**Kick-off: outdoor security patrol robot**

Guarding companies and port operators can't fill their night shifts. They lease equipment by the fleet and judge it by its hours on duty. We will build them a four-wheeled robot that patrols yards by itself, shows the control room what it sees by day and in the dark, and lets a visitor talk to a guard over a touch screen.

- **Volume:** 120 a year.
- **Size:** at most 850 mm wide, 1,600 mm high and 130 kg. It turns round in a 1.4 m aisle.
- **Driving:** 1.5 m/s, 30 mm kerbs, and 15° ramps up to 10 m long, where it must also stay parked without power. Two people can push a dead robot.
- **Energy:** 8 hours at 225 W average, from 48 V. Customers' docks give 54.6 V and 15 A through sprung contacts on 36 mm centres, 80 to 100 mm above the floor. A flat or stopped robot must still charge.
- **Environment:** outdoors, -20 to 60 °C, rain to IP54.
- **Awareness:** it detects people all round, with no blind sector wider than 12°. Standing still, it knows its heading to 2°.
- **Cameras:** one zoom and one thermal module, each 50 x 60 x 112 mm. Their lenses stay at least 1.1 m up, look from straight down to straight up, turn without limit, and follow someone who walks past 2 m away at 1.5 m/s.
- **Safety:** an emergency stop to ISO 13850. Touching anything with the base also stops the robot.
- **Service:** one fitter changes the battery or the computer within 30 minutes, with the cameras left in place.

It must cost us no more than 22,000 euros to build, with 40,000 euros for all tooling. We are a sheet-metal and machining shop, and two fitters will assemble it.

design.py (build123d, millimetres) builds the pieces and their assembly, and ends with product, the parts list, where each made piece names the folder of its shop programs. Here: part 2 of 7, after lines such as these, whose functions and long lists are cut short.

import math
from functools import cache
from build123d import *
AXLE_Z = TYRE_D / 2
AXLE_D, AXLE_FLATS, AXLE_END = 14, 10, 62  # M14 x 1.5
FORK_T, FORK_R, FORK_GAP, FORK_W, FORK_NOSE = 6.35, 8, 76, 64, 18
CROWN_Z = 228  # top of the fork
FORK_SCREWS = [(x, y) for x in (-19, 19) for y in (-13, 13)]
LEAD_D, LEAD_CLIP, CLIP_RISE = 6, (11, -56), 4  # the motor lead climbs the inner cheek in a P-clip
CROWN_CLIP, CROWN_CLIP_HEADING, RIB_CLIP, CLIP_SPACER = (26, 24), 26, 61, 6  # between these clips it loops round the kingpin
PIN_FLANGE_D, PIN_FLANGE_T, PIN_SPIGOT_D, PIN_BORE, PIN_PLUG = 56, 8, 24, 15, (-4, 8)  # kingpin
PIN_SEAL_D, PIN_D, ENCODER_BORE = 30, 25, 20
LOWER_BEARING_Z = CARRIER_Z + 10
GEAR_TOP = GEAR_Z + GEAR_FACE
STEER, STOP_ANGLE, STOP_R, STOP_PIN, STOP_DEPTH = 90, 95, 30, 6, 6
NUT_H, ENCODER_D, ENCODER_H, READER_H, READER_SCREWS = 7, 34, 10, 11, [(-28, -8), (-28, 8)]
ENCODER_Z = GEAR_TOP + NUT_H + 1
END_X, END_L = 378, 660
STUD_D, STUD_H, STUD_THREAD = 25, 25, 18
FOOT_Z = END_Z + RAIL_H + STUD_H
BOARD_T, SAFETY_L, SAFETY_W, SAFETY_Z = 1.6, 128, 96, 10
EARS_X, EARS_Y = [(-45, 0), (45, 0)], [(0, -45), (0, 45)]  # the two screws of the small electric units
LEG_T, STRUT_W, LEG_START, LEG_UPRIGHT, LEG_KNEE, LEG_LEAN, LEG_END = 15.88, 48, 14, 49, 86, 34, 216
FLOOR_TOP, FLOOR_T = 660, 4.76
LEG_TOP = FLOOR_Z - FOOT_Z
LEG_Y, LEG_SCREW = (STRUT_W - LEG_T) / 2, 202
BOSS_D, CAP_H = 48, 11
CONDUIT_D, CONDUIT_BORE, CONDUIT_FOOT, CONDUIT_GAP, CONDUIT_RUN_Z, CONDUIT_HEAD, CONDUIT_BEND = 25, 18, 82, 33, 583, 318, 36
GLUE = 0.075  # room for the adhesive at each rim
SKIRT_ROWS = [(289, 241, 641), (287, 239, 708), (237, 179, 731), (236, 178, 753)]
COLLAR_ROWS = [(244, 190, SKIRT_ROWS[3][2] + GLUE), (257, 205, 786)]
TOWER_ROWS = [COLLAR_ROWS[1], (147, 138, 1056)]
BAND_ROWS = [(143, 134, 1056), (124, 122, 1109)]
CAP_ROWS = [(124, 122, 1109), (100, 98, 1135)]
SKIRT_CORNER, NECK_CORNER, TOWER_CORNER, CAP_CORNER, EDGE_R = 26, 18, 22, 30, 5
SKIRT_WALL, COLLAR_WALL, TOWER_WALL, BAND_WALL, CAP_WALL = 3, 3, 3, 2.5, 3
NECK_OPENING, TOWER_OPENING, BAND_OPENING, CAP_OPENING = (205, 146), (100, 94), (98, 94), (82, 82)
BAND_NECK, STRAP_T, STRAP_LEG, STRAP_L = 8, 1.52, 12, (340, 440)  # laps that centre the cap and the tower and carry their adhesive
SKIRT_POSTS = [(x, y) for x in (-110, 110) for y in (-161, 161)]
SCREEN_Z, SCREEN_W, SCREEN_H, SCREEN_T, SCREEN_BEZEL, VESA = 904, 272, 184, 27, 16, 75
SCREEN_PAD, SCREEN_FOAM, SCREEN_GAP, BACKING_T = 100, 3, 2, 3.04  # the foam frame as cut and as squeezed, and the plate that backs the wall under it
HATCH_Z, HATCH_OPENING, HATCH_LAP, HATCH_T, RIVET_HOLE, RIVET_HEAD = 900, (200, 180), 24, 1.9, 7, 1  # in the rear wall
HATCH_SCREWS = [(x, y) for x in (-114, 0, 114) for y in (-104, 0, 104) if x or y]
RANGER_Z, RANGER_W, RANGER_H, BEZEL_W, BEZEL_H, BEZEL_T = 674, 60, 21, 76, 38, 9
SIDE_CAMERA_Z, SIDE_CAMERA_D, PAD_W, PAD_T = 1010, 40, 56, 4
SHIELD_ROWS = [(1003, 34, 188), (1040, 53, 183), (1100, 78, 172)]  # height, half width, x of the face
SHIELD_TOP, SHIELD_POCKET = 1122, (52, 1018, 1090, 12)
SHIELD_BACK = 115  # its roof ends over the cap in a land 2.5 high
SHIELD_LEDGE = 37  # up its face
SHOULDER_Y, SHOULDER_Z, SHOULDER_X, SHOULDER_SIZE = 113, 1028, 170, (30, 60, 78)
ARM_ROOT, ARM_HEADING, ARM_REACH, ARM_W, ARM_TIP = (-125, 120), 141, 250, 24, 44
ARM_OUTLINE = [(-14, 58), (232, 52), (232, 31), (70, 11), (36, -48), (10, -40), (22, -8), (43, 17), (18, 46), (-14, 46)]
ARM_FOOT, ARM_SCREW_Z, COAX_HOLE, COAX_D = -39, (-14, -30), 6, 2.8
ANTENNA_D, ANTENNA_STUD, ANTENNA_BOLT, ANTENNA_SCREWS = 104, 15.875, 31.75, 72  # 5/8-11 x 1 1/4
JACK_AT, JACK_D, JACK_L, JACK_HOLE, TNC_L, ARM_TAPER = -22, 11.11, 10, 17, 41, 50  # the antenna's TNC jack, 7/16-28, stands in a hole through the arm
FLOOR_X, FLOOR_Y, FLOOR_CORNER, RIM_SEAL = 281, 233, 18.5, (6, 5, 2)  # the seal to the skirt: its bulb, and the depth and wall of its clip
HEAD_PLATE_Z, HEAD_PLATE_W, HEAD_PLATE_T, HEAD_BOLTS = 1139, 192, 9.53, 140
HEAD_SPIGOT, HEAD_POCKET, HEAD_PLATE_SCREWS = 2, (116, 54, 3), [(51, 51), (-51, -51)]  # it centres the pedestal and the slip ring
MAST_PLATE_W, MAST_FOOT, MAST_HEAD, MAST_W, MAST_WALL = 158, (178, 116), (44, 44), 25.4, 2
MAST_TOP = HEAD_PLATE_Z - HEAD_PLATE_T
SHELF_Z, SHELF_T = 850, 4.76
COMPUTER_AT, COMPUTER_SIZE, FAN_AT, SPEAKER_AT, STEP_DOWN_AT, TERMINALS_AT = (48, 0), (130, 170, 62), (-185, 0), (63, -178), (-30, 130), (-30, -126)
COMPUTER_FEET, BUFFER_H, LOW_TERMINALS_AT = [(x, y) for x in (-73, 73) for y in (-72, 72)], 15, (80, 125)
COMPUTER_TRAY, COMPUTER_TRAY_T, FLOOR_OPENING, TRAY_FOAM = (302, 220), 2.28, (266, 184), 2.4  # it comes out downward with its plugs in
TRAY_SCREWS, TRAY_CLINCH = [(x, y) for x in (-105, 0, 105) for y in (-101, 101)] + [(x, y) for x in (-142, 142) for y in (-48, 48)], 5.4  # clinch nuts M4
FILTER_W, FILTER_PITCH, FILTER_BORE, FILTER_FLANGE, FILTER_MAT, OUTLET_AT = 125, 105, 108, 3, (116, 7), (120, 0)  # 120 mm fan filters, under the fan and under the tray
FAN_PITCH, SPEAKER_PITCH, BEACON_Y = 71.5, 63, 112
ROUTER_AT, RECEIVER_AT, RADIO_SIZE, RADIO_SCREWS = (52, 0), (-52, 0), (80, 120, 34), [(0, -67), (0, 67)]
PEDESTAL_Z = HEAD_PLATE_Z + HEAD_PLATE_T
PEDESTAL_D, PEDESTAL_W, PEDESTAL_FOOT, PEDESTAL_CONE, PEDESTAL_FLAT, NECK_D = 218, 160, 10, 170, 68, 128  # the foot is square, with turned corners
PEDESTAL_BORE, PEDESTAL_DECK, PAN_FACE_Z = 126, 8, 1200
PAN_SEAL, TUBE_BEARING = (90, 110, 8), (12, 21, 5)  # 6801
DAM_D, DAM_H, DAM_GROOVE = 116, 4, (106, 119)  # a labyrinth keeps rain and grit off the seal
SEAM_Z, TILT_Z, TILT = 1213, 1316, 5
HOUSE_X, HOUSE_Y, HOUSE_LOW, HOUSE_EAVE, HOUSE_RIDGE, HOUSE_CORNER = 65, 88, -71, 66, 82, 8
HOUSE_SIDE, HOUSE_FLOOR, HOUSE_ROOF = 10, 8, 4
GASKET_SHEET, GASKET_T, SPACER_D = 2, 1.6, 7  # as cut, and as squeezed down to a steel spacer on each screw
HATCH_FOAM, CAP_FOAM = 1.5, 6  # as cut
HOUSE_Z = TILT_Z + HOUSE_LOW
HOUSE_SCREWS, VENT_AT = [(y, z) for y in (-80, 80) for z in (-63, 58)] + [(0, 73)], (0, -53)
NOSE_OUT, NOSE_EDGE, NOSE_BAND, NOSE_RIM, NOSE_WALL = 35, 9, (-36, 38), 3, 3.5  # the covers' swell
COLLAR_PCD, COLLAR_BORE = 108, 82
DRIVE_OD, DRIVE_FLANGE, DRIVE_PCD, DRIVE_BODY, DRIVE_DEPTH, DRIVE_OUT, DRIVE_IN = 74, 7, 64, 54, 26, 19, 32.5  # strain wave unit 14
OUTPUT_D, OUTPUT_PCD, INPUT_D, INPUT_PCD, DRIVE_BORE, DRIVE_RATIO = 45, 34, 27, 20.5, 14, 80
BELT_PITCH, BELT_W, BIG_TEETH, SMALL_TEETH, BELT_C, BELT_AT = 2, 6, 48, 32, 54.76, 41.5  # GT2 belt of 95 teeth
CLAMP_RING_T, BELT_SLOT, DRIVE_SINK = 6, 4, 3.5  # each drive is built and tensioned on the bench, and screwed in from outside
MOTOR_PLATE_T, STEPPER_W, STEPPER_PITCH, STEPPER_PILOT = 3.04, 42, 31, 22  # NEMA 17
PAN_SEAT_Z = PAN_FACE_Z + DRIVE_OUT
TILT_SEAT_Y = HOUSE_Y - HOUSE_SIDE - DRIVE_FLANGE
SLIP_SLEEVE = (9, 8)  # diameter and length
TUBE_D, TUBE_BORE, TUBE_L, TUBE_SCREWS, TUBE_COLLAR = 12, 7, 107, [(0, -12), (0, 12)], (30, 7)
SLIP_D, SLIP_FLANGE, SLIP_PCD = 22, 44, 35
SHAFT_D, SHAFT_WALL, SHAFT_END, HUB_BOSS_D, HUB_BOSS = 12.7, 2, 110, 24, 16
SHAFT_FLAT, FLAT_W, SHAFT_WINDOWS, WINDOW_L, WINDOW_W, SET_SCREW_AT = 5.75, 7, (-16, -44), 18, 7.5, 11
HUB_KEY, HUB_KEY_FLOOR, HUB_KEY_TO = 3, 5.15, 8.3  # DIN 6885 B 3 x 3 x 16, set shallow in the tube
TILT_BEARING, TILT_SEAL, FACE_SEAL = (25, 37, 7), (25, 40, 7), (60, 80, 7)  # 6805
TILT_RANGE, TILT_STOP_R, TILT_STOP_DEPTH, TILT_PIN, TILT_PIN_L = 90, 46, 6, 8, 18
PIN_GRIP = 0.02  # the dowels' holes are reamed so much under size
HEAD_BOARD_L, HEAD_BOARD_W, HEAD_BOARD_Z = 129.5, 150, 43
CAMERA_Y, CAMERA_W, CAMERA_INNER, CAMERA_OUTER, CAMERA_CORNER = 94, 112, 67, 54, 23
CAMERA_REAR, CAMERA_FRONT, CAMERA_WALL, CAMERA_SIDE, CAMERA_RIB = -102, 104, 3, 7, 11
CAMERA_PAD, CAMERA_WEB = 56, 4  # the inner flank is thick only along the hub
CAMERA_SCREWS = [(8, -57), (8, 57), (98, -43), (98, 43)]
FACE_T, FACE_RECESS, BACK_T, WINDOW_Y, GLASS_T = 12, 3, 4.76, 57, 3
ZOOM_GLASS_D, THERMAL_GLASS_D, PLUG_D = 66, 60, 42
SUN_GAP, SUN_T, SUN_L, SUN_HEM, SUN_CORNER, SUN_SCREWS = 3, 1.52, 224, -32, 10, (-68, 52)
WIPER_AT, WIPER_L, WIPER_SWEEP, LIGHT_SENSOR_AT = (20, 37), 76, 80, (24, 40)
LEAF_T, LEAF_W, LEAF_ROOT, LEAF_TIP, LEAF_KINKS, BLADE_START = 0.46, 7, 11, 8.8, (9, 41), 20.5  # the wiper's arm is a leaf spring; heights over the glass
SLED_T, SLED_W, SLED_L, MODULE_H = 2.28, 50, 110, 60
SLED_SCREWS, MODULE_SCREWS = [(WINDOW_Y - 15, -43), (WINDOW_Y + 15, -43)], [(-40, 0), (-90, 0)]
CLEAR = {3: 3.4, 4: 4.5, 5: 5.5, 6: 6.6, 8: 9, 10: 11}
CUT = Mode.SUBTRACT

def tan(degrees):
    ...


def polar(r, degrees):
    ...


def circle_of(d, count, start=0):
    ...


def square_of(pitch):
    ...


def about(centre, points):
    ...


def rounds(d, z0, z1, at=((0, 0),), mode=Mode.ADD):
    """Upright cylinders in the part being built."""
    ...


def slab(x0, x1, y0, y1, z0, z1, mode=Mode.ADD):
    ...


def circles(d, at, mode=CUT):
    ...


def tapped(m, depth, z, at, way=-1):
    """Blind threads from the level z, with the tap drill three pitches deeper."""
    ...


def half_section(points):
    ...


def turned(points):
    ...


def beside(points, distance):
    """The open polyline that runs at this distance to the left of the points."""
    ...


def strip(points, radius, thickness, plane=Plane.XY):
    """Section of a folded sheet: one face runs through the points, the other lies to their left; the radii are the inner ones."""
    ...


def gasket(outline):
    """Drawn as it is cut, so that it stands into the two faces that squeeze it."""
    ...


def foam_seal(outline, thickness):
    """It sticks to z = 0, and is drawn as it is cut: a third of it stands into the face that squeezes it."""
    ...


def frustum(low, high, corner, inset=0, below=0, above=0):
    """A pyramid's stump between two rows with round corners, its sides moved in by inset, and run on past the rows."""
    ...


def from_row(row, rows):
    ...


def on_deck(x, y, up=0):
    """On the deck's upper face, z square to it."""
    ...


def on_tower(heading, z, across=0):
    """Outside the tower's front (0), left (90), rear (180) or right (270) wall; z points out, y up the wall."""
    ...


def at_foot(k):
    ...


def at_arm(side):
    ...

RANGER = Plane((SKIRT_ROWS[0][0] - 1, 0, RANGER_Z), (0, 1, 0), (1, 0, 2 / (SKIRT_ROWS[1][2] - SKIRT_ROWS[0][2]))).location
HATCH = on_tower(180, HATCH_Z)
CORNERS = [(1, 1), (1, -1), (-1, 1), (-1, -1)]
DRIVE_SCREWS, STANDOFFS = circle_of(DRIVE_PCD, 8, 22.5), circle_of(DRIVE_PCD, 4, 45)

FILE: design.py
def make_foot_boss():
    """Closes the deck round a stud; its foot follows the deck's slope."""
    seat = Pos(-END_X, 0, -FOOT_Z) * on_deck(END_X, 0)
    with BuildPart() as boss:
        rounds(BOSS_D, -25, -0.2)
        rounds(STUD_D + 0.8, -25, 0, mode=CUT)
        split(bisect_by=Plane(seat), keep=Keep.TOP)
    return boss.part


def conduit_path():
    offset_x = LEG_UPRIGHT + CONDUIT_GAP / math.cos(math.radians(LEG_LEAN))
    run = CONDUIT_RUN_Z - FOOT_Z
    return [(CONDUIT_FOOT, -13), (CONDUIT_FOOT, LEG_KNEE + (CONDUIT_FOOT - offset_x) / tan(LEG_LEAN)), (offset_x + (run - LEG_KNEE) * tan(LEG_LEAN), run), (CONDUIT_HEAD, run), (CONDUIT_HEAD, LEG_TOP + 12)]


def make_conduit():
    """Corrugated conduit with its two fittings."""
    with BuildPart() as conduit:
        with BuildLine(Plane.XZ) as way:
            FilletPolyline(*conduit_path(), radius=CONDUIT_BEND)
        path = way.wire()
        start = Plane(path @ 0, z_dir=path % 0)
        with BuildSketch(start):
            Circle(CONDUIT_D / 2 - 1.5)
        sweep(path=path)
        with Locations(*[Plane(path @ (s / path.length), z_dir=path % (s / path.length)).location for s in range(46, int(path.length) - 44, 8)]):
            Cylinder(CONDUIT_D / 2, 4)
        for x, z0, z1, d in ((CONDUIT_FOOT, -13, 0, CONDUIT_D), (CONDUIT_FOOT, -4, 18, 33), (CONDUIT_HEAD, LEG_TOP - 30, LEG_TOP, 33), (CONDUIT_HEAD, LEG_TOP, LEG_TOP + 12, CONDUIT_D)):
            rounds(d, z0, z1, [(x, 0)])
        with BuildSketch(start):
            Circle(CONDUIT_BORE / 2)
        sweep(path=path, mode=CUT)
    return conduit.part


def make_conduit_clip():
    """A C that snaps on the conduit, with a tongue between the strut's legs."""
    with BuildPart() as clip:
        with BuildSketch():
            Circle(CONDUIT_D / 2 + 3)
            Rectangle(CONDUIT_GAP + LEG_T / 2, STRUT_W - 2 * LEG_T - 0.3, align=(Align.MIN, Align.CENTER))
            Circle(CONDUIT_D / 2 + 0.1, mode=CUT)
            Rectangle(CONDUIT_D, CONDUIT_D - 4, align=(Align.MAX, Align.CENTER), mode=CUT)
        extrude(amount=7, both=True)
    return clip.part


# ================================================================ skirt, tower and cap
def skirt_body(inset, below=0):
    rows = from_row(SKIRT_ROWS[0], SKIRT_ROWS)
    with BuildPart() as tray:
        add(frustum(rows[0], rows[1], SKIRT_CORNER, inset, below, 30))
        add(frustum(rows[1], rows[2], SKIRT_CORNER + 60, inset, 100, 3), mode=Mode.INTERSECT)
        fillet([e for e in tray.edges() if 50 < e.center().Z < rows[1][2] + 4 and abs(e.tangent_at(0.5).Z) < 0.2], EDGE_R - inset)
    with BuildPart() as neck:
        add(frustum(rows[2], rows[3], NECK_CORNER, inset, 25, -inset))
        fillet(neck.edges().group_by(Axis.Z)[-1], EDGE_R - inset)
    with BuildPart() as body:
        add([tray.part, neck.part])
    return body.part


def opening(half, z):
    with BuildSketch(Plane.XY.offset(z)) as window:
        RectangleRounded(2 * half[0], 2 * half[1], 14)
    return window.sketch


def make_skirt():
    top = SKIRT_ROWS[3][2] - SKIRT_ROWS[0][2]
    with BuildPart() as skirt:
        add(skirt_body(0))
        add(skirt_body(SKIRT_WALL, 2), mode=CUT)
        extrude(opening(NECK_OPENING, top), 8, both=True, mode=CUT)
        rounds(CLEAR[6], top - 5, top, SKIRT_POSTS, CUT)
        with Locations(Pos(Z=-SKIRT_ROWS[0][2]) * RANGER):
            Cylinder(16 / 2, 12, mode=CUT)  # the ranger's lead
    return skirt.part


def capped(rows, inset, below=0, corner=TOWER_CORNER, lower=0):
    """A stump with a rounded top edge, standing on z = 0."""
    with BuildPart() as body:
        add(frustum(*from_row(rows[0], rows), corner, inset, below, -inset - lower))
        fillet(body.edges().group_by(Axis.Z)[-1], EDGE_R - inset)
    return body.part


COLLAR_TURNED = [(x, y, -z) for x, y, z in COLLAR_ROWS[::-1]]  # it is formed floor up


def make_collar():
    top = COLLAR_ROWS[1][2] - COLLAR_ROWS[0][2]
    with BuildPart() as collar:
        add(capped(COLLAR_TURNED, 0, -GLUE))
        add(capped(COLLAR_TURNED, COLLAR_WALL, 2), mode=CUT)
        extrude(opening(NECK_OPENING, top), 8, both=True, mode=CUT)
        rounds(CLEAR[6], top - 5, top, SKIRT_POSTS, CUT)
    return collar.part


def seam_strap(k):
    """Laps the seam of collar and tower from inside, at an end (0) or a side (1); z = 0 is the seam."""
    low, seam, high = [Vector(row[k], row[2]) - Vector(TOWER_ROWS[0][k], TOWER_ROWS[0][2]) for row in (COLLAR_ROWS[0], *TOWER_ROWS)]
    outside = [tuple(p)[:2] for p in (low.normalized() * STRAP_LEG, seam, high.normalized() * STRAP_LEG)]
    with BuildPart() as strap:
        extrude(strip(beside(outside, TOWER_WALL + GLUE), 2 * STRAP_T, STRAP_T, Plane.XZ), STRAP_L[k] / 2, both=True)
    return strap.part


def make_end_strap():
    return seam_strap(0)


def make_side_strap():
    return seam_strap(1)


def arm_screw(side, z):
    """Inside the tower's rear corner, square to it; z points inward."""
    ray = Axis((at_arm(side) * Pos(-40, 0, z)).position, (*polar(1, side * ARM_HEADING), 0))
    point, normal = tower_room().find_intersection_points(ray)[-1]
    return Plane(point, z_dir=-normal).location


@cache
def tower_room():
    return Pos(Z=TOWER_ROWS[0][2]) * capped(TOWER_ROWS, TOWER_WALL, 2)


def tower_holes():
    """Place (z out of the wall) and diameter of each drilled hole."""
    holes = [(on_tower(0, SCREEN_Z) * Pos(x, y), SPACER_D + 0.5) for x, y in square_of(VESA)] + [(on_tower(0, SCREEN_Z), 22)]
    holes += [(on_tower(0, SHOULDER_Z, y), 12.5) for y in (-SHOULDER_Y, SHOULDER_Y)] + [(on_tower(0, SHOULDER_Z), 10)]
    holes += [(on_tower(heading, SIDE_CAMERA_Z), 20.5) for heading in (90, 270)] + [(HATCH * Pos(*at), RIVET_HOLE) for at in HATCH_SCREWS]
    return holes + [(arm_screw(side, z) * Pos(Z=-TOWER_WALL) * Rot(X=180), d) for side in (-1, 1) for z, d in zip(ARM_SCREW_Z, (4.5, COAX_HOLE))]


def make_tower():
    with BuildPart() as tower:
        add(capped(TOWER_ROWS, 0, -GLUE))
        add(capped(TOWER_ROWS, TOWER_WALL, 2), mode=CUT)
        extrude(opening(TOWER_OPENING, TOWER_ROWS[1][2] - TOWER_ROWS[0][2]), 8, both=True, mode=CUT)
        for place, d in tower_holes():
            with Locations(Pos(Z=-TOWER_ROWS[0][2]) * place):
                Cylinder(d / 2, 12, mode=CUT)
        extrude(Pos(Z=-TOWER_ROWS[0][2]) * HATCH * hatch_outline(0), 8, dir=(1, 0, 0), both=True, mode=CUT)
    return tower.part


def hatch_outline(lap):
    with BuildSketch() as outline:
        RectangleRounded(HATCH_OPENING[0] + 2 * lap, HATCH_OPENING[1] + 2 * lap, 14)
    return outline.sketch


def make_tower_hatch():
    with BuildPart() as hatch:
        extrude(hatch_outline(HATCH_LAP), HATCH_T)
        rounds(CLEAR[6], 0, HATCH_T, HATCH_SCREWS, CUT)
    return hatch.part


def make_hatch_gasket():
    with BuildSketch() as outline:
        add(hatch_outline(HATCH_LAP))
        add(hatch_outline(0), mode=CUT)
        circles(11, HATCH_SCREWS)
    return foam_seal(outline.sketch, HATCH_FOAM)


def make_screen_gasket():
    with BuildSketch() as outline:
        RectangleRounded(SCREEN_PAD - 6, SCREEN_PAD - 6, 8)
        circles(SPACER_D, square_of(VESA))
        RectangleRounded(VESA - 12, VESA - 12, 8, mode=CUT)
    return foam_seal(outline.sketch, SCREEN_FOAM)


def make_screen_backing():
    """Keeps the wall flat under the gasket. The screws clamp it to the screen through steel spacers, and not through the plastic."""
    with BuildPart() as plate:
        with BuildSketch():
            RectangleRounded(SCREEN_PAD, SCREEN_PAD, 8)
            circles(CLEAR[4], square_of(VESA))
            Circle(30 / 2, mode=CUT)
        extrude(amount=BACKING_T)
    return plate.part


def make_cap_gasket():
    with BuildSketch() as outline:
        RectangleRounded(HEAD_PLATE_W - 2, HEAD_PLATE_W - 2, 40)
        add(opening(CAP_OPENING, 0), mode=CUT)
    return foam_seal(outline.sketch, CAP_FOAM)


BAND_H = BAND_ROWS[1][2] - BAND_ROWS[0][2]
CAP_SEAM = 0.5  # the cap sits on the neck's slope, clear of the radius that forming leaves at its foot


def band_body(inset, below):
    """The band, with a neck that fits into the cap."""
    with BuildPart() as body:
        add(capped(BAND_ROWS, inset, below, lower=CAP_SEAM))
        add(frustum(*from_row(BAND_ROWS[0], CAP_ROWS), CAP_CORNER, CAP_WALL + GLUE + inset, CAP_SEAM + 1.2 * inset))
        split(bisect_by=Plane.XY.offset(BAND_H + BAND_NECK - inset), keep=Keep.BOTTOM)
    return body.part


def make_lamp_band():
    with BuildPart() as band:
        add(band_body(0, -GLUE))
        add(band_body(BAND_WALL, 2), mode=CUT)
        extrude(opening(BAND_OPENING, BAND_H + BAND_NECK), 4, both=True, mode=CUT)
    return band.part


def make_cap():
    with BuildPart() as cap:
        add(capped(CAP_ROWS, 0, corner=CAP_CORNER))
        add(capped(CAP_ROWS, CAP_WALL, 2, CAP_CORNER), mode=CUT)
        extrude(opening(CAP_OPENING, 10), 30, mode=CUT)
    return cap.part


def upper_skin(band_gap):
    """Tower, band and cap as three solid lumps, to seat the shield and the arms on."""
    lumps = ((TOWER_ROWS, TOWER_CORNER, 0), (BAND_ROWS, TOWER_CORNER, band_gap), (CAP_ROWS, CAP_CORNER, 0.5))
    return [Pos(Z=rows[0][2]) * frustum(*from_row(rows[0], rows), corner, -gap, gap) for rows, corner, gap in lumps]


SHIELD_FACE = Plane((SHIELD_ROWS[0][2], 0, SHIELD_ROWS[0][0]), (0, 1, 0), (SHIELD_ROWS[2][0] - SHIELD_ROWS[0][0], 0, SHIELD_ROWS[0][2] - SHIELD_ROWS[2][2]))
SHIELD = SHIELD_FACE.location


def make_shield():
    """The wedge over the screen, with the microphone behind its pocket."""
    (z0, w0, _), (z1, w1, _), (z2, w2, x2) = SHIELD_ROWS
    wide, low, high, deep = SHIELD_POCKET
    with BuildPart() as shield:
        with BuildSketch(Plane.YZ.offset(SHIELD_BACK)) as outline:
            Polygon((-w0 + 6, z0), (w0 - 6, z0), (w1, z1), (w2, z2), (w2, SHIELD_TOP), (-w2, SHIELD_TOP), (-w2, z2), (-w1, z1))
            fillet(outline.vertices().group_by(Axis.Y)[0], 18)
        extrude(amount=100)
        split(bisect_by=SHIELD_FACE, keep=Keep.BOTTOM)
        split(bisect_by=Plane((x2, 0, z2), z_dir=(0.4, 0, 1)), keep=Keep.BOTTOM)
        chamfer(shield.faces().sort_by(Axis.X)[-1].edges(), 3)
        with BuildSketch(SHIELD_FACE):
            with Locations((0, (low + high) / 2 - z0)):
                RectangleRounded(wide, high - low, 8)
        extrude(amount=-deep, taper=25, mode=CUT)
        with BuildSketch(SHIELD_FACE.offset(-deep)):
            with Locations((0, SHIELD_LEDGE)):
                Rectangle(26, 4)  # a ledge keeps rain off the microphone's port
        extrude(amount=5)
        with BuildSketch(SHIELD_FACE.offset(-deep)):
            with Locations((0, high - z0 - 8)):
                RectangleRounded(wide - 12, 20, 5)  # the hood over the pocket
        extrude(amount=deep - 3, taper=20)
        with BuildSketch(Plane.XY.offset(z2 + 1)):
            with Locations((x2 - 12, -42), (x2 - 12, 42)):
                SlotOverall(36, 4, rotation=90)
        extrude(amount=12, mode=CUT)
        with Locations(on_tower(0, SHOULDER_Z)):
            rounds(10.5, -1, 6.1, mode=CUT)
            rounds(6, -1, 40, mode=CUT)
        for lump in upper_skin(1):
            add(lump, mode=CUT)
    with BuildPart() as own:
        add(SHIELD.inverse() * shield.part)
    return own.part


def antenna_arm(side):
    (_, top), (_, low) = ARM_OUTLINE[1:3]
    with BuildPart() as arm:
        with BuildSketch(Plane.XZ):
            Polygon(*ARM_OUTLINE)
        extrude(amount=ARM_W / 2, both=True)
        with BuildSketch(Plane.XY.offset(low)):
            with Locations((ARM_REACH, 0)):
                RegularPolygon(ARM_TIP / 2, 6, major_radius=False)
                shoulder = -ARM_TIP / 2 * tan(30)
                Polygon((shoulder, ARM_TIP / 2), (-ARM_TAPER, ARM_W / 2), (-ARM_TAPER, -ARM_W / 2), (shoulder, -ARM_TIP / 2))
        extrude(amount=top - low)
        rounds(ANTENNA_STUD + 0.6, low, top, [(ARM_REACH, 0)], CUT)
        rounds(JACK_HOLE, low - 5, top + 5, [(ARM_REACH + JACK_AT, 0)], CUT)
        with BuildSketch(Plane.XZ):  # the coaxial lead lies in a groove in the underside
            under = [(208, 28), *ARM_OUTLINE[3:5]]
            Polygon(*beside(under, 1), *beside(under, -9)[::-1])
        extrude(amount=2.5, both=True, mode=CUT)
        slab(0, 52, -3.5, 3.5, ARM_SCREW_Z[1] - 3, ARM_SCREW_Z[1] + 10, CUT)
        split(bisect_by=Plane.XY.offset(ARM_FOOT))
        back = at_arm(1).inverse()
        for lump in upper_skin(2 * GLUE - 0.01):
            add(back * lump, mode=CUT)
        with Locations(back * arm_screw(1, ARM_SCREW_Z[0])):
            rounds(3.3, -14, 0, mode=CUT)
        if side < 0:
            mirror(about=Plane.XZ, mode=Mode.REPLACE)
    return arm.part


def make_left_antenna_arm():
    return antenna_arm(1)


def make_right_antenna_arm():
    return antenna_arm(-1)


def make_ranger_bezel():
    with BuildPart() as bezel:
        with BuildSketch():
            RectangleRounded(BEZEL_W, BEZEL_H, 5)
        extrude(amount=BEZEL_T)
        fillet(bezel.edges().group_by(Axis.Z)[-1], 2)
        with BuildSketch():
            SlotOverall(RANGER_W + 0.4, RANGER_H + 0.4)
        extrude(amount=BEZEL_T, mode=CUT)
    return bezel.part


def make_camera_pad():
    with BuildPart() as pad:
        with BuildSketch():
            RectangleRounded(PAD_W, PAD_W, 4)
        extrude(amount=PAD_T)
        chamfer(pad.edges().group_by(Axis.Z)[-1], 1.5)
        Hole(20.5 / 2)
    return pad.part


def head_plate_blank(thickness):
    with BuildPart() as blank:
        with BuildSketch():
            RectangleRounded(HEAD_PLATE_W, HEAD_PLATE_W, 14)
            Circle(SLIP_D / 2 + 0.5, mode=CUT)
        extrude(amount=thickness)
    return blank.part


def make_head_plate():
    """Its spigot centres the pedestal, and the pocket in it the slip ring."""
    with BuildPart() as plate:
        add(head_plate_blank(HEAD_PLATE_T))
        add(Pos(Z=HEAD_PLATE_T) * turned([(PEDESTAL_BORE - 0.05, 0), (PEDESTAL_BORE - 0.05, HEAD_SPIGOT, 0.5), (SLIP_FLANGE + 0.05, HEAD_SPIGOT, 0.5), (SLIP_FLANGE + 0.05, 0)]))
        add(bush(*HEAD_POCKET, HEAD_PLATE_T + HEAD_SPIGOT), mode=CUT)
        for d, at in ((CLEAR[6], square_of(HEAD_BOLTS)), (CLEAR[4], HEAD_PLATE_SCREWS), (3, circle_of(SLIP_PCD, 3))):
            rounds(d, 0, HEAD_PLATE_T, at, CUT)
    return plate.part


# ================================================================ head: pedestal and pan housing
PEDESTAL_H, PEDESTAL_FACE = SEAM_Z - PEDESTAL_Z, PAN_FACE_Z - PEDESTAL_Z
PEDESTAL_UNDER, SEAL_SEAT = PEDESTAL_FACE - PEDESTAL_DECK, PEDESTAL_H - PAN_SEAL[2]
PEDESTAL = [(PEDESTAL_D, 0, 0.5), (PEDESTAL_D, PEDESTAL_FOOT, 0.5), (PEDESTAL_CONE, PEDESTAL_FOOT), (NECK_D + 14, PEDESTAL_H - 20), (NECK_D, PEDESTAL_H - 4), (NECK_D, PEDESTAL_H, 0.8),
            (DAM_D, PEDESTAL_H), (DAM_D, PEDESTAL_H + DAM_H, 0.5), (PAN_SEAL[1], PEDESTAL_H + DAM_H, 0.8), (PAN_SEAL[1], SEAL_SEAT), (PAN_SEAL[1] - 6, SEAL_SEAT), (PAN_SEAL[1] - 6, PEDESTAL_FACE + 0.8),
            (OUTPUT_D + 0.03, PEDESTAL_FACE + 0.8, 0.3), (OUTPUT_D + 0.03, PEDESTAL_FACE), (19.4, PEDESTAL_FACE, 0.3), (19.4, PEDESTAL_UNDER + TUBE_BEARING[2]),
            (TUBE_BEARING[1] - 0.01, PEDESTAL_UNDER + TUBE_BEARING[2]), (TUBE_BEARING[1] - 0.01, PEDESTAL_UNDER, 0.3), (PEDESTAL_BORE, PEDESTAL_UNDER), (PEDESTAL_BORE, 0, 0.5)]


def make_pedestal():
    under = PEDESTAL_UNDER
    with BuildPart() as pedestal:
        revolve(half_section(PEDESTAL), Axis.Z)
        for z, width in ((0, PEDESTAL_W), (PEDESTAL_FOOT, 2 * PEDESTAL_FLAT)):  # the foot's sides, and four flats on the cone
            with BuildSketch(Plane.XY.offset(z)):
                Circle(PEDESTAL_D)
                Rectangle(width, width, mode=CUT)
            extrude(amount=PEDESTAL_H, mode=CUT)
        rounds(CLEAR[6], 0, PEDESTAL_FOOT, square_of(HEAD_BOLTS), CUT)
        rounds(CLEAR[3], under, PEDESTAL_FACE, circle_of(OUTPUT_PCD, 8), CUT)
        rounds(6.5, under, under + 3.5, circle_of(OUTPUT_PCD, 8), CUT)
        rounds(3, under, PEDESTAL_FACE + 1, READER_SCREWS, CUT)
        tapped(4, 8, 0, HEAD_PLATE_SCREWS, 1)
    return pedestal.part


COLLAR_Z = PAN_SEAT_Z - DRIVE_FLANGE - 10
COLLAR_H, COLLAR_STEP, DAM_TOP = HOUSE_Z - COLLAR_Z, SEAM_Z + 1.5 - COLLAR_Z, SEAM_Z + DAM_H + 1 - COLLAR_Z
PAN_COLLAR = [(PAN_SEAL[0], 0, 1), (PAN_SEAL[0], COLLAR_STEP), (NECK_D, COLLAR_STEP, 0.8), (NECK_D, COLLAR_H, 0.5), (COLLAR_BORE, COLLAR_H, 0.5), (COLLAR_BORE, 10), (DRIVE_BODY + 0.03, 10, 0.5), (DRIVE_BODY + 0.03, 0, 0.5)]


def make_pan_collar():
    with BuildPart() as collar:
        revolve(half_section(PAN_COLLAR), Axis.Z)
        add(bush(*DAM_GROOVE[::-1], COLLAR_STEP, DAM_TOP), mode=CUT)
        rounds(CLEAR[3], 0, 10, DRIVE_SCREWS, CUT)
        rounds(6.5, 0, DRIVE_SINK, DRIVE_SCREWS, CUT)
        rounds(CLEAR[5], COLLAR_STEP, COLLAR_H, circle_of(COLLAR_PCD, 4, 45), CUT)
        rounds(10, COLLAR_STEP, COLLAR_H - 13, circle_of(COLLAR_PCD, 4, 45), CUT)
    return collar.part


def house_outline(plane=Plane.XY, inset=0):
    with BuildSketch(plane) as outline:
        y, low, eave = HOUSE_Y - inset, HOUSE_LOW + inset, HOUSE_EAVE - inset
        with BuildLine():
            Polyline((-y, eave), (-y, low), (y, low), (y, eave))
            ThreePointArc((y, eave), (0, HOUSE_RIDGE - inset), (-y, eave))
        make_face()
        fillet(outline.vertices(), HOUSE_CORNER)
    return outline.sketch


def house_section(plane=Plane.XY):
    """The extrusion: thick flanks for the tilt bearings, corner bosses for the covers' screws, and slots for the board."""
    inner = HOUSE_Y - HOUSE_SIDE
    with BuildSketch() as room:
        add(house_outline(inset=HOUSE_ROOF))
        with Locations((0, HOUSE_LOW + HOUSE_FLOOR)):
            Rectangle(2 * inner, 200, align=(Align.CENTER, Align.MIN), mode=Mode.INTERSECT)
        circles(14, HOUSE_SCREWS)
        with Locations((-inner, HEAD_BOARD_Z + BOARD_T / 2), (inner, HEAD_BOARD_Z + BOARD_T / 2)):
            Rectangle(12, 8, mode=CUT)
        with Locations((0, HEAD_BOARD_Z - 0.05)):
            Rectangle(HEAD_BOARD_W + 0.6, BOARD_T + 0.4, align=(Align.CENTER, Align.MIN))
    with BuildSketch(plane) as section:
        add(house_outline())
        add(room.sketch, mode=CUT)
    return section.sketch


def tilt_stop_groove():
    with BuildSketch() as groove:
        SlotArc(Edge.make_circle(TILT_STOP_R, start_angle=180 - STOP_ANGLE, end_angle=180 + STOP_ANGLE), TILT_PIN + 1)
    return groove.sketch


FLANKS = [Plane((0, side * HOUSE_Y, 0), (1, 0, 0), (0, side, 0)) for side in (1, -1)]


def make_pan_housing():
    with BuildPart() as housing:
        extrude(house_section(Plane.YZ), HOUSE_X, both=True)
        rounds(COLLAR_BORE, HOUSE_LOW, HOUSE_LOW + HOUSE_FLOOR, mode=CUT)
        rounds(5, HOUSE_LOW, HOUSE_LOW + HOUSE_FLOOR, circle_of(COLLAR_PCD, 4, 45), CUT)
        for flank, screws in zip(FLANKS, (DRIVE_SCREWS, STANDOFFS)):
            with Locations(flank):
                rounds(DRIVE_BODY + 0.03, -HOUSE_SIDE, 0, mode=CUT)
                rounds(CLEAR[3], -HOUSE_SIDE, 0, screws, CUT)
                rounds(6.5, -DRIVE_SINK, 0, screws, CUT)
            extrude(flank * tilt_stop_groove(), -TILT_STOP_DEPTH, dir=flank.z_dir, mode=CUT)
        for end in (-1, 1):
            with Locations(Plane.YZ.offset(end * HOUSE_X)):
                tapped(4, 12, 0, HOUSE_SCREWS, -end)
    return housing.part


def nose_swell(inset):
    """A cover's swell along z: a bell in plan, sloped back above and below its band."""
    out, edge = NOSE_OUT - inset, NOSE_EDGE - inset
    with BuildPart() as nose:
        with BuildSketch(Plane.XZ):
            with BuildLine():
                side = HOUSE_Y - 10 - inset
                RadiusArc((side, edge), (side - 22, edge + 13), 26)
                ThreePointArc((side - 22, edge + 13), (0, out), (22 - side, edge + 13))
                RadiusArc((22 - side, edge + 13), (-side, edge), 26)
                Polyline((-side, edge), (-HOUSE_Y - 1, edge), (-HOUSE_Y - 1, -inset), (HOUSE_Y + 1, -inset), (HOUSE_Y + 1, edge), (side, edge))
            make_face()
        extrude(amount=100, both=True)
        for band, rim, way in ((NOSE_BAND[0], HOUSE_LOW, -1), (NOSE_BAND[1], HOUSE_RIDGE, 1)):
            split(bisect_by=Plane((0, band, NOSE_OUT), z_dir=(0, way * (NOSE_OUT - 10), abs(rim - band))).offset(-inset), keep=Keep.BOTTOM)
    return nose.part


def cover_opening(plane=Plane.XY):
    with BuildSketch(plane) as window:
        add(house_outline(inset=5))
        Rectangle(2 * HOUSE_Y - 32, 200, mode=Mode.INTERSECT)
        circles(14, HOUSE_SCREWS[-1:])
    return window.sketch


def cover_outside():
    """The swell, with a bead along each edge of its band."""
    with BuildPart() as beads:
        add(Pos(Z=NOSE_RIM / 2) * nose_swell(0))
        slab(-HOUSE_Y - 2, HOUSE_Y + 2, NOSE_BAND[0] - 3, NOSE_BAND[1] + 3, NOSE_RIM, 2 * NOSE_OUT, Mode.INTERSECT)
        slab(-HOUSE_Y - 2, HOUSE_Y + 2, NOSE_BAND[0] + 3, NOSE_BAND[1] - 3, 0, 2 * NOSE_OUT, CUT)
    with BuildPart() as outside:
        add([nose_swell(0), beads.part])
        extrude(house_outline(), 2 * NOSE_OUT, mode=Mode.INTERSECT)
        rounds(8, 5, 2 * NOSE_OUT, HOUSE_SCREWS, CUT)
        rounds(9, 18, 2 * NOSE_OUT, [VENT_AT], CUT)
    return outside.part


def cover_inside():
    with BuildPart() as room:
        extrude(cover_opening(Plane.XY.offset(-1)), NOSE_OUT + 1)
        add(nose_swell(NOSE_WALL), mode=Mode.INTERSECT)
        rounds(15, 14, NOSE_OUT, [VENT_AT], CUT)
    return room.part


def make_housing_cover():
    with BuildPart() as cover:
        add(cover_outside())
        add(cover_inside(), mode=CUT)
        rounds(CLEAR[4], 0, NOSE_OUT, HOUSE_SCREWS + [VENT_AT], CUT)
    return cover.part


def make_housing_gasket():
    with BuildSketch() as outline:
        add(house_outline())
        add(cover_opening(), mode=CUT)
        circles(SPACER_D, HOUSE_SCREWS)
    return gasket(outline.sketch)


# ================================================================ head: cameras (x along the lens, y outward from the inner flank, z up)
def camera_outline(plane=Plane.XY, inset=0):
    corners = beside([(0, 0), (0, -CAMERA_INNER), (CAMERA_W, -CAMERA_OUTER), (CAMERA_W, CAMERA_OUTER), (0, CAMERA_INNER), (0, 0)], inset)[1:-1]
    with BuildSketch(plane) as outline:
        Polygon(*corners)
        fillet(outline.vertices().group_by(Axis.X)[-1], CAMERA_CORNER - inset)
        fillet(outline.vertices().group_by(Axis.X)[0], max(7 - inset, 4))
    return outline.sketch


def camera_room(inset=CAMERA_WALL):
    with BuildSketch() as room:
        add(camera_outline(inset=inset))
        split(bisect_by=Plane.YZ.offset(CAMERA_WEB))
        RectangleRounded(2 * CAMERA_SIDE, CAMERA_PAD, 2, mode=CUT)
        circles(13, CAMERA_SCREWS)
        with Locations(*[(y + 6, z + math.copysign(6, z)) for y, z in CAMERA_SCREWS[2:]]):
            Circle(7, mode=CUT)
        with Locations((CAMERA_W, 0)):
            RectangleRounded(2 * CAMERA_RIB, 12, 2, mode=CUT)  # a rib takes the sun shield's screws
    return room.sketch.faces().sort_by(SortBy.AREA)[-1]


def camera_section(plane=Plane.XY):
    with BuildSketch(plane) as section:
        add(camera_outline())
        add(camera_room(), mode=CUT)
    return section.sketch


CAMERA_FLANK = Plane((0, 0, 0), (1, 0, 0), (0, 1, 0))


def make_camera_housing():
    with BuildPart() as housing:
        extrude(camera_section(Plane.YZ.offset(CAMERA_REAR)), CAMERA_FRONT - CAMERA_REAR, dir=(1, 0, 0))
        with Locations(CAMERA_FLANK):
            rounds(HUB_BOSS_D, 0, CAMERA_SIDE, mode=CUT)
            rounds(CLEAR[3], 0, CAMERA_SIDE, circle_of(OUTPUT_PCD, 8), CUT)
            rounds(TILT_PIN - PIN_GRIP, 0, CAMERA_SIDE, [(-TILT_STOP_R, 0)], CUT)
            rounds(PLUG_D, CAMERA_W - CAMERA_RIB, CAMERA_W, mode=CUT)  # lets a driver reach the hub's screws
            tapped(4, 7, CAMERA_W, [(x, 0) for x in SUN_SCREWS])
        for x, way in ((CAMERA_REAR, 1), (CAMERA_FRONT, -1)):
            with Locations(Plane.YZ.offset(x)):
                tapped(4, 12, 0, CAMERA_SCREWS, way)
    return housing.part


def make_camera_gasket():
    with BuildSketch() as outline:
        add(camera_outline())
        add(camera_room(4), mode=CUT)
        circles(SPACER_D, CAMERA_SCREWS)
    return gasket(outline.sketch)


def make_camera_back():
    with BuildPart() as back:
        with BuildSketch():
            add(camera_outline())
            circles(CLEAR[4], CAMERA_SCREWS)
        extrude(amount=BACK_T)
    return back.part


def face_recess():
    with BuildSketch() as recess:
        add(camera_outline(inset=7))
        circles(15, CAMERA_SCREWS)
        offset(amount=-3.5)
        offset(amount=3.5)
    return recess.sketch


def camera_face(glass, side):
    """side is -1 on the right camera, whose housing lies the other way up."""
    with BuildPart() as face:
        extrude(camera_outline(), FACE_T)
        chamfer(face.edges().group_by(Axis.Z)[-1], 1)
        extrude(Pos(Z=FACE_T) * face_recess(), -FACE_RECESS, dir=(0, 0, 1), mode=CUT)
        rounds(glass + 0.6, FACE_T - FACE_RECESS - GLASS_T, FACE_T, [(WINDOW_Y, 0)], CUT)
        rounds(glass - 10, 0, FACE_T, [(WINDOW_Y, 0)], CUT)
        rounds(CLEAR[4], 0, FACE_T, CAMERA_SCREWS, CUT)
        rounds(8, FACE_T - 4.5, FACE_T, CAMERA_SCREWS, CUT)
        tapped(3, 5, 0, [(y, side * z) for y, z in SLED_SCREWS], 1)
        rounds(*((10, 0, FACE_T, [WIPER_AT]) if side < 0 else (5, 0, FACE_T, [LIGHT_SENSOR_AT])), CUT)  # wiper motor M10 x 1; light sensor
    return face.part


def make_zoom_face():
    return camera_face(ZOOM_GLASS_D, -1)


def make_thermal_face():
    return camera_face(THERMAL_GLASS_D, 1)

SUN_X = sum(SUN_SCREWS) / 2


def make_sun_shield():
    """Built about the middle of its flank's screws, so that one shape serves both cameras."""
    path = beside([(CAMERA_W - 4.5, SUN_HEM - 13), (CAMERA_W, SUN_HEM), (CAMERA_W, CAMERA_OUTER), (2, CAMERA_INNER)], -SUN_GAP - SUN_T)
    with BuildPart() as shield:
        extrude(strip(path, [6, CAMERA_CORNER + SUN_GAP], SUN_T, Plane.YZ), SUN_L / 2, both=True)
        fillet([e for e in shield.edges().filter_by(GeomType.LINE) if abs(e.length - SUN_T) < 0.01], SUN_CORNER)
        with Locations(CAMERA_FLANK):
            rounds(CLEAR[4], CAMERA_W, CAMERA_W + 10, [(x - SUN_X, 0) for x in SUN_SCREWS], CUT)
    return shield.part


BLADE_MIDDLE = (BLADE_START + WIPER_L - 2.5) / 2


def make_wiper_arm():
    """A leaf that presses the blade on at its middle; z is its shaft, from the glass's plane, and it runs along y."""
    path = [(-7, LEAF_ROOT), (LEAF_KINKS[0], LEAF_ROOT), (LEAF_KINKS[1], LEAF_TIP), (BLADE_MIDDLE + 5, LEAF_TIP)]
    with BuildPart() as arm:
        extrude(strip(path, 5 * LEAF_T, LEAF_T, Plane.YZ), LEAF_W, both=True)
        with BuildSketch():
            Circle(5.5)
            Rectangle(LEAF_W, WIPER_L, align=(Align.CENTER, Align.MIN))
            with BuildSketch(mode=CUT):
                Circle(4.2 / 2)
                split(bisect_by=Plane.YZ.offset(1.65), keep=Keep.BOTTOM)
        extrude(amount=2 * LEAF_ROOT, mode=Mode.INTERSECT)
    return arm.part


def make_blade_holder():
    """Holds the rubber in its slot; the leaf's tip is bonded into its saddle."""
    with BuildPart() as holder:
        slab(-3, 3, BLADE_START - 2.5, WIPER_L, 4, LEAF_TIP - 0.4)
        fillet(holder.edges().filter_by(Axis.Y).group_by(Axis.Z)[-1], 1.5)
        slab(-LEAF_W / 2 - 1.4, LEAF_W / 2 + 1.4, BLADE_MIDDLE - 5, BLADE_MIDDLE + 5, 6, LEAF_TIP + 1)
        slab(-LEAF_W / 2 - 0.15, LEAF_W / 2 + 0.15, 0, WIPER_L, LEAF_TIP, LEAF_TIP + 1, CUT)
        slab(-1.05, 1.05, BLADE_START - 0.5, WIPER_L - 2, 4, 7, CUT)
    return holder.part


# ================================================================ head: drives and cradles
CLAMP_RING = [(DRIVE_OD, 0, 0.3), (DRIVE_OD, CLAMP_RING_T, 0.3), (DRIVE_BODY + 0.1, CLAMP_RING_T, 0.3), (DRIVE_BODY + 0.1, 0, 0.3)]


def make_clamp_ring():
    """Lies behind a reducer's flange: it takes the screws that hold the reducer, and the motor plate's standoffs."""
    with BuildPart() as clamp:
        revolve(half_section(CLAMP_RING), Axis.Z)
        rounds(3, 0, CLAMP_RING_T, DRIVE_SCREWS + STANDOFFS, CUT)
    return clamp.part


def make_motor_plate():
    """Carries a stepper beside a reducer; the slots tension the belt."""
    with BuildPart() as plate:
        with BuildSketch():
            with Locations((24, 0)):
                RectangleRounded(108, 60, 7)
            Circle(DRIVE_BORE / 2, mode=CUT)
            circles(CLEAR[3], STANDOFFS + TUBE_SCREWS)
            with Locations((BELT_C, 0)):
                SlotCenterToCenter(BELT_SLOT, STEPPER_PILOT + 0.5, mode=CUT)
                with Locations(*square_of(STEPPER_PITCH)):
                    SlotCenterToCenter(BELT_SLOT, CLEAR[3], mode=CUT)
        extrude(amount=MOTOR_PLATE_T)
    return plate.part


CABLE_TUBE = [(TUBE_D, -TUBE_L, 0.5), (TUBE_D, 0, 0.5), (TUBE_BORE, 0, 1),
              (TUBE_BORE, SLIP_SLEEVE[1] + 1.6 - TUBE_L), (SLIP_SLEEVE[0], SLIP_SLEEVE[1] + 1 - TUBE_L), (SLIP_SLEEVE[0], -TUBE_L, 0.5)]
TUBE_SEAT = TUBE_D + 0.03
TUBE_RING = [(TUBE_COLLAR[0], 0, 0.3), (*TUBE_COLLAR, 0.3), (TUBE_SEAT, TUBE_COLLAR[1], 0.3), (TUBE_SEAT, 0, 0.8)]


def make_cable_tube():
    """Lines the pan reducer's bore and turns the slip ring; a bearing in the pedestal centres it next to the encoder ring."""
    return turned(CABLE_TUBE)


def make_tube_collar():
    """It is centred on the reducer's bore with an arbor; its set screw turns the cable tube."""
    with BuildPart() as collar:
        revolve(half_section(TUBE_RING), Axis.Z)
        rounds(3, 0, TUBE_COLLAR[1], TUBE_SCREWS, CUT)
        with Locations(Location((0, 0, TUBE_COLLAR[1] / 2), (0, 90, 0))):
            rounds(4, 0, TUBE_COLLAR[0], mode=CUT)
    return collar.part


def make_cross_tube():
    """Joins the two cameras; their leads enter by two windows, kept short so that the tube stays stiff in torsion. Its keyways are open, so it draws out of the hubs for a new belt."""
    with BuildPart() as tube:
        rounds(SHAFT_D, -SHAFT_END, SHAFT_END)
        rounds(SHAFT_D - 2 * SHAFT_WALL, -SHAFT_END, SHAFT_END, mode=CUT)
        for z in (-CAMERA_Y - SET_SCREW_AT, CAMERA_Y + SET_SCREW_AT):
            slab(SHAFT_FLAT, SHAFT_D, -SHAFT_D, SHAFT_D, z - FLAT_W / 2, z + FLAT_W / 2, CUT)
        with BuildSketch(Plane.YZ):
            with Locations(*[(0, z) for z in SHAFT_WINDOWS]):
                SlotOverall(WINDOW_L, WINDOW_W, rotation=90)
        extrude(amount=SHAFT_D, mode=CUT)
        with BuildSketch(Plane.YZ.offset(-HUB_KEY_FLOOR)):
            with Locations((0, -SHAFT_END), (0, SHAFT_END)):
                SlotCenterToCenter(2 * HUB_BOSS + 2, HUB_KEY, rotation=90)
        extrude(amount=-SHAFT_D, mode=CUT)
    return tube.part


HUB_BORE, HUB_GAP, HOLDER_Z = SHAFT_D + 0.03, CAMERA_Y - TILT_SEAT_Y - DRIVE_OUT, HOUSE_Y - HOUSE_SIDE - CAMERA_Y
HUB_NOSE = [(HUB_BOSS_D - 0.03, 0), (HUB_BOSS_D - 0.03, HUB_BOSS, 0.8), (HUB_BORE, HUB_BOSS, 0.8)]
DRIVE_HUB = [(22.95, -HUB_GAP - 0.8, 0.2), (22.95, -HUB_GAP), (FACE_SEAL[0], -HUB_GAP, 0.3), (FACE_SEAL[0], 0, 0.3), *HUB_NOSE, (HUB_BORE, 1.6 - HUB_GAP, 0.3), (19, 1.6 - HUB_GAP), (19, -HUB_GAP - 0.8)]
BEARING_HUB = [(ENCODER_BORE, HOLDER_Z - 18, 0.5), (ENCODER_BORE, HOLDER_Z - 8), (TILT_BEARING[0] + 0.008, HOLDER_Z - 8, 1), (TILT_BEARING[0] + 0.008, -5), (OUTPUT_D, -5, 0.3), (OUTPUT_D, 0, 0.3), *HUB_NOSE, (HUB_BORE, HOLDER_Z - 18, 0.8)]


def tilt_hub(outline, hole):
    with BuildPart() as hub:
        revolve(half_section(outline), Axis.Z)
        rounds(hole, -5, 0, circle_of(OUTPUT_PCD, 8), CUT)
        with Locations(Location((0, 0, SET_SCREW_AT), (0, 90, 0))):
            rounds(5, 0, HUB_BOSS_D, mode=CUT)
        slab(-HUB_KEY_TO, 0, -HUB_KEY / 2, HUB_KEY / 2, -SHAFT_END, HUB_BOSS, CUT)
    return hub.part


def make_drive_hub():
    return tilt_hub(DRIVE_HUB, CLEAR[3])


def make_bearing_hub():
    return tilt_hub(BEARING_HUB, 3)


SEAL_Z = HOUSE_SIDE - TILT_SEAL[2]
BEARING_HOLDER = [(DRIVE_OD, -DRIVE_FLANGE, 0.5), (DRIVE_OD, 0, 0.3), (DRIVE_BODY, 0), (DRIVE_BODY, HOUSE_SIDE, 0.8), (TILT_SEAL[1], HOUSE_SIDE, 0.8), (TILT_SEAL[1], SEAL_Z), (TILT_BEARING[1], SEAL_Z, 0.4),
                  (TILT_BEARING[1], SEAL_Z - TILT_BEARING[2]), (34, SEAL_Z - TILT_BEARING[2]), (34, -DRIVE_FLANGE, 0.3)]


def make_bearing_holder():
    with BuildPart() as holder:
        revolve(half_section(BEARING_HOLDER), Axis.Z)
        rounds(3, -DRIVE_FLANGE, 0, STANDOFFS + READER_SCREWS, CUT)
    return holder.part


def make_camera_sled():
    """z is the lens's axis, from the back of the face; the module stands on the shelf."""
    shelf = -MODULE_H / 2
    with BuildPart() as sled:
        extrude(strip([(shelf, -SLED_L), (shelf, 0), (shelf - 20, 0)], SLED_T, SLED_T, Plane.YZ), SLED_W / 2, both=True)
        rounds(CLEAR[3], -SLED_T, 0, [(y - WINDOW_Y, z) for y, z in SLED_SCREWS], CUT)
        with Locations(*[Location((x, shelf, z), (90, 0, 0)) for z, x in MODULE_SCREWS]):
            rounds(CLEAR[3], 0, SLED_T, mode=CUT)
    return sled.part


def make_head_board():
    with BuildPart() as board:
        with BuildSketch():
            RectangleRounded(HEAD_BOARD_L, HEAD_BOARD_W, 2)
        extrude(amount=BOARD_T)
    return board.part


# ================================================================ floor and mast
MAST_RISE = MAST_TOP - FLOOR_TOP
MAST_RUN = math.dist(MAST_FOOT, MAST_HEAD)
MAST_LEAN, MAST_L = math.degrees(math.atan2(MAST_RUN, MAST_RISE)), math.hypot(MAST_RUN, MAST_RISE)
STRUT_SCREWS = [tuple((at_foot(k) * Pos(LEG_SCREW, y)).position)[:2] for k in range(4) for y in (-LEG_Y, LEG_Y)]
CONDUIT_HEADS = [tuple((at_foot(k) * Pos(CONDUIT_HEAD, 0)).position)[:2] for k in (2, 3)]
FLOOR_UNIT_SCREWS = about(STEP_DOWN_AT, EARS_X) + about(TERMINALS_AT, EARS_X) + about(LOW_TERMINALS_AT, EARS_X)
SHELF_SCREWS = about(ROUTER_AT, RADIO_SCREWS) + about(RECEIVER_AT, RADIO_SCREWS)
TRAY_OUTLET = (OUTLET_AT[0] - COMPUTER_AT[0], 0)
OUTLET_SCREWS = about(TRAY_OUTLET, square_of(FILTER_PITCH))


def grille(at, d):
    """Slots that fill a circle."""
    for y in range(-30, 31, 10):
        with Locations((at[0], at[1] + y)):
            SlotOverall(2 * math.sqrt((d / 2) ** 2 - y * y), 5, mode=CUT)


def make_floor_plate():
    with BuildPart() as floor:
        with BuildSketch():
            RectangleRounded(2 * FLOOR_X, 2 * FLOOR_Y, FLOOR_CORNER)
            circles(CLEAR[8], STRUT_SCREWS)
            circles(CLEAR[6], SKIRT_POSTS)
            circles(CONDUIT_D + 0.5, CONDUIT_HEADS)
            circles(6, [(sx * MAST_FOOT[0], sy * MAST_FOOT[1]) for sx, sy in CORNERS])  # drain the mast's tubes
            with Locations(COMPUTER_AT):
                RectangleRounded(*FLOOR_OPENING, 8, mode=CUT)
            circles(4, about(COMPUTER_AT, TRAY_SCREWS) + about(FAN_AT, square_of(FAN_PITCH) + square_of(FILTER_PITCH)) + FLOOR_UNIT_SCREWS)
            circles(3, about(SPEAKER_AT, square_of(SPEAKER_PITCH)))
            circles(76, [FAN_AT])
            grille(SPEAKER_AT, 70)
        extrude(amount=FLOOR_T)
    return floor.part


def make_rim_seal():
    """Clipped on the floor's edge, and drawn as it is sold: a quarter of its bulb stands into the skirt."""
    bulb, depth, wall = RIM_SEAL
    with BuildPart() as seal:
        for grow, high, mode in ((bulb, FLOOR_T + 2 * wall, Mode.ADD), (0, FLOOR_T, CUT), (-depth, FLOOR_T + 2 * wall, CUT)):
            with BuildSketch(Plane.XY.offset(FLOOR_T / 2)):
                RectangleRounded(2 * (FLOOR_X + grow), 2 * (FLOOR_Y + grow), FLOOR_CORNER + grow)
            extrude(amount=high / 2, both=True, mode=mode)
            if mode == Mode.ADD:
                fillet(seal.edges().filter_by(Axis.Z, reverse=True), 2 * wall)
    return seal.part


def make_computer_tray():
    """Shuts the floor's opening from below; the fan's air leaves through a filter under its window."""
    with BuildPart() as tray:
        with BuildSketch():
            RectangleRounded(*COMPUTER_TRAY, 12)
            circles(CLEAR[4], TRAY_SCREWS)
            circles(TRAY_CLINCH, COMPUTER_FEET + OUTLET_SCREWS)
            circles(FILTER_BORE, [TRAY_OUTLET])
        extrude(amount=COMPUTER_TRAY_T)
    return tray.part


def make_tray_gasket():
    with BuildSketch() as outline:
        RectangleRounded(*COMPUTER_TRAY, 12)
        RectangleRounded(*FLOOR_OPENING, 8, mode=CUT)
        circles(SPACER_D, TRAY_SCREWS)
    return foam_seal(outline.sketch, TRAY_FOAM)


def make_mast_tube():
    """Both ends are mitred to lie level when it leans toward +x."""
    level = Vector(-tan(MAST_LEAN), 0, 1)
    with BuildPart() as tube:
        rounds(MAST_W, -10, MAST_L + 10)
        rounds(MAST_W - 2 * MAST_WALL, -10, MAST_L + 10, mode=CUT)
        split(bisect_by=Plane((0, 0, 0), z_dir=level), keep=Keep.TOP)
        split(bisect_by=Plane((0, 0, MAST_L), z_dir=level), keep=Keep.BOTTOM)
    return tube.part


def make_shelf():
    share = (SHELF_Z + SHELF_T / 2 - FLOOR_TOP) / MAST_RISE
    x, y = [foot + share * (head - foot) for foot, head in zip(MAST_FOOT, MAST_HEAD)]
    with BuildPart() as shelf:
        with BuildSketch():
            Rectangle(2 * x, 2 * y)
            circles(MAST_W + 2.4, [(sx * x, sy * y) for sx, sy in CORNERS])
            circles(4, SHELF_SCREWS)
            SlotOverall(80, 18, rotation=90, mode=CUT)
            with Locations(ROUTER_AT, RECEIVER_AT):
                RectangleRounded(RADIO_SIZE[0] - 24, RADIO_SIZE[1] - 20, 10, mode=CUT)
        extrude(amount=SHELF_T)
    return shelf.part


def make_mast_plate():
    with BuildPart() as plate:
        with BuildSketch():
            RectangleRounded(MAST_PLATE_W, MAST_PLATE_W, 9)
            with PolarLocations(MAST_PLATE_W / 2 + 40, 4):
                Circle(60, mode=CUT)
            Circle(42, mode=CUT)
            circles(6, square_of(HEAD_BOLTS))
            circles(12, HEAD_PLATE_SCREWS)
        extrude(amount=HEAD_PLATE_T)
    return plate.part


# ================================================================ wheel corners
def make_fork_cheek():
    """z = 0 is the crown; the axle's flats slide up the slot."""
    drop, inner = AXLE_Z - CROWN_Z, FORK_GAP / 2
    with BuildPart() as cheek:
        extrude(strip([(inner + FORK_T, drop - FORK_NOSE), (inner + FORK_T, 0), (0.5, 0)], FORK_R, FORK_T, Plane.YZ), FORK_W / 2, both=True)
        with BuildSketch(Plane.XZ) as side:
            half = [(FORK_NOSE, drop - FORK_NOSE), (FORK_NOSE, drop + 10), (FORK_W / 2, -45), (FORK_W / 2, 1)]
            Polygon(*half, *[(-x, z) for x, z in half[::-1]])
            fillet(side.vertices().group_by(Axis.Y)[0], 8)
            with BuildSketch(mode=CUT):
                circles(AXLE_D + 0.2, [(0, drop)], Mode.ADD)
                with Locations((0, drop)):
                    Rectangle(AXLE_D + 1, FORK_NOSE + 1, align=(Align.CENTER, Align.MAX))
                Rectangle(AXLE_FLATS + 0.2, 400, mode=Mode.INTERSECT)
            with Locations((0, -82)):  # a side load bends the cheek least at half height
                SlotOverall(38, 18, rotation=90, mode=CUT)
            circles(20, [(0, -40)])
        extrude(amount=-60, mode=Mode.INTERSECT)
        rounds(PIN_SPIGOT_D + 0.3, -FORK_T, 0, mode=CUT)
        rounds(CLEAR[6], -FORK_T, 0, FORK_SCREWS, CUT)
        rounds(4, -FORK_T, 0, [CROWN_CLIP, (-CROWN_CLIP[0], CROWN_CLIP[1])], CUT)
        with Locations(Location((LEAD_CLIP[0], inner, LEAD_CLIP[1]), (-90, 0, 0))):
            rounds(4, 0, FORK_T, mode=CUT)
    return cheek.part


PIN_THREAD = (GEAR_TOP - 2.5 - CROWN_Z, ENCODER_Z - CROWN_Z)  # M25 x 1.5
KINGPIN = [(PIN_SPIGOT_D, -6, 0.5), (PIN_SPIGOT_D, 0), (PIN_FLANGE_D, 0, 0.5), (PIN_FLANGE_D, PIN_FLANGE_T, 0.5), (PIN_SEAL_D, PIN_FLANGE_T), (PIN_SEAL_D, LOWER_BEARING_Z - CROWN_Z, 1), (PIN_D, LOWER_BEARING_Z - CROWN_Z),
           (PIN_D, PIN_THREAD[1], 1.2), (ENCODER_BORE, PIN_THREAD[1]), (ENCODER_BORE, PIN_THREAD[1] + ENCODER_H, 0.5), (PIN_BORE, PIN_THREAD[1] + ENCODER_H, 0.5), (PIN_BORE, -6, 1.5)]
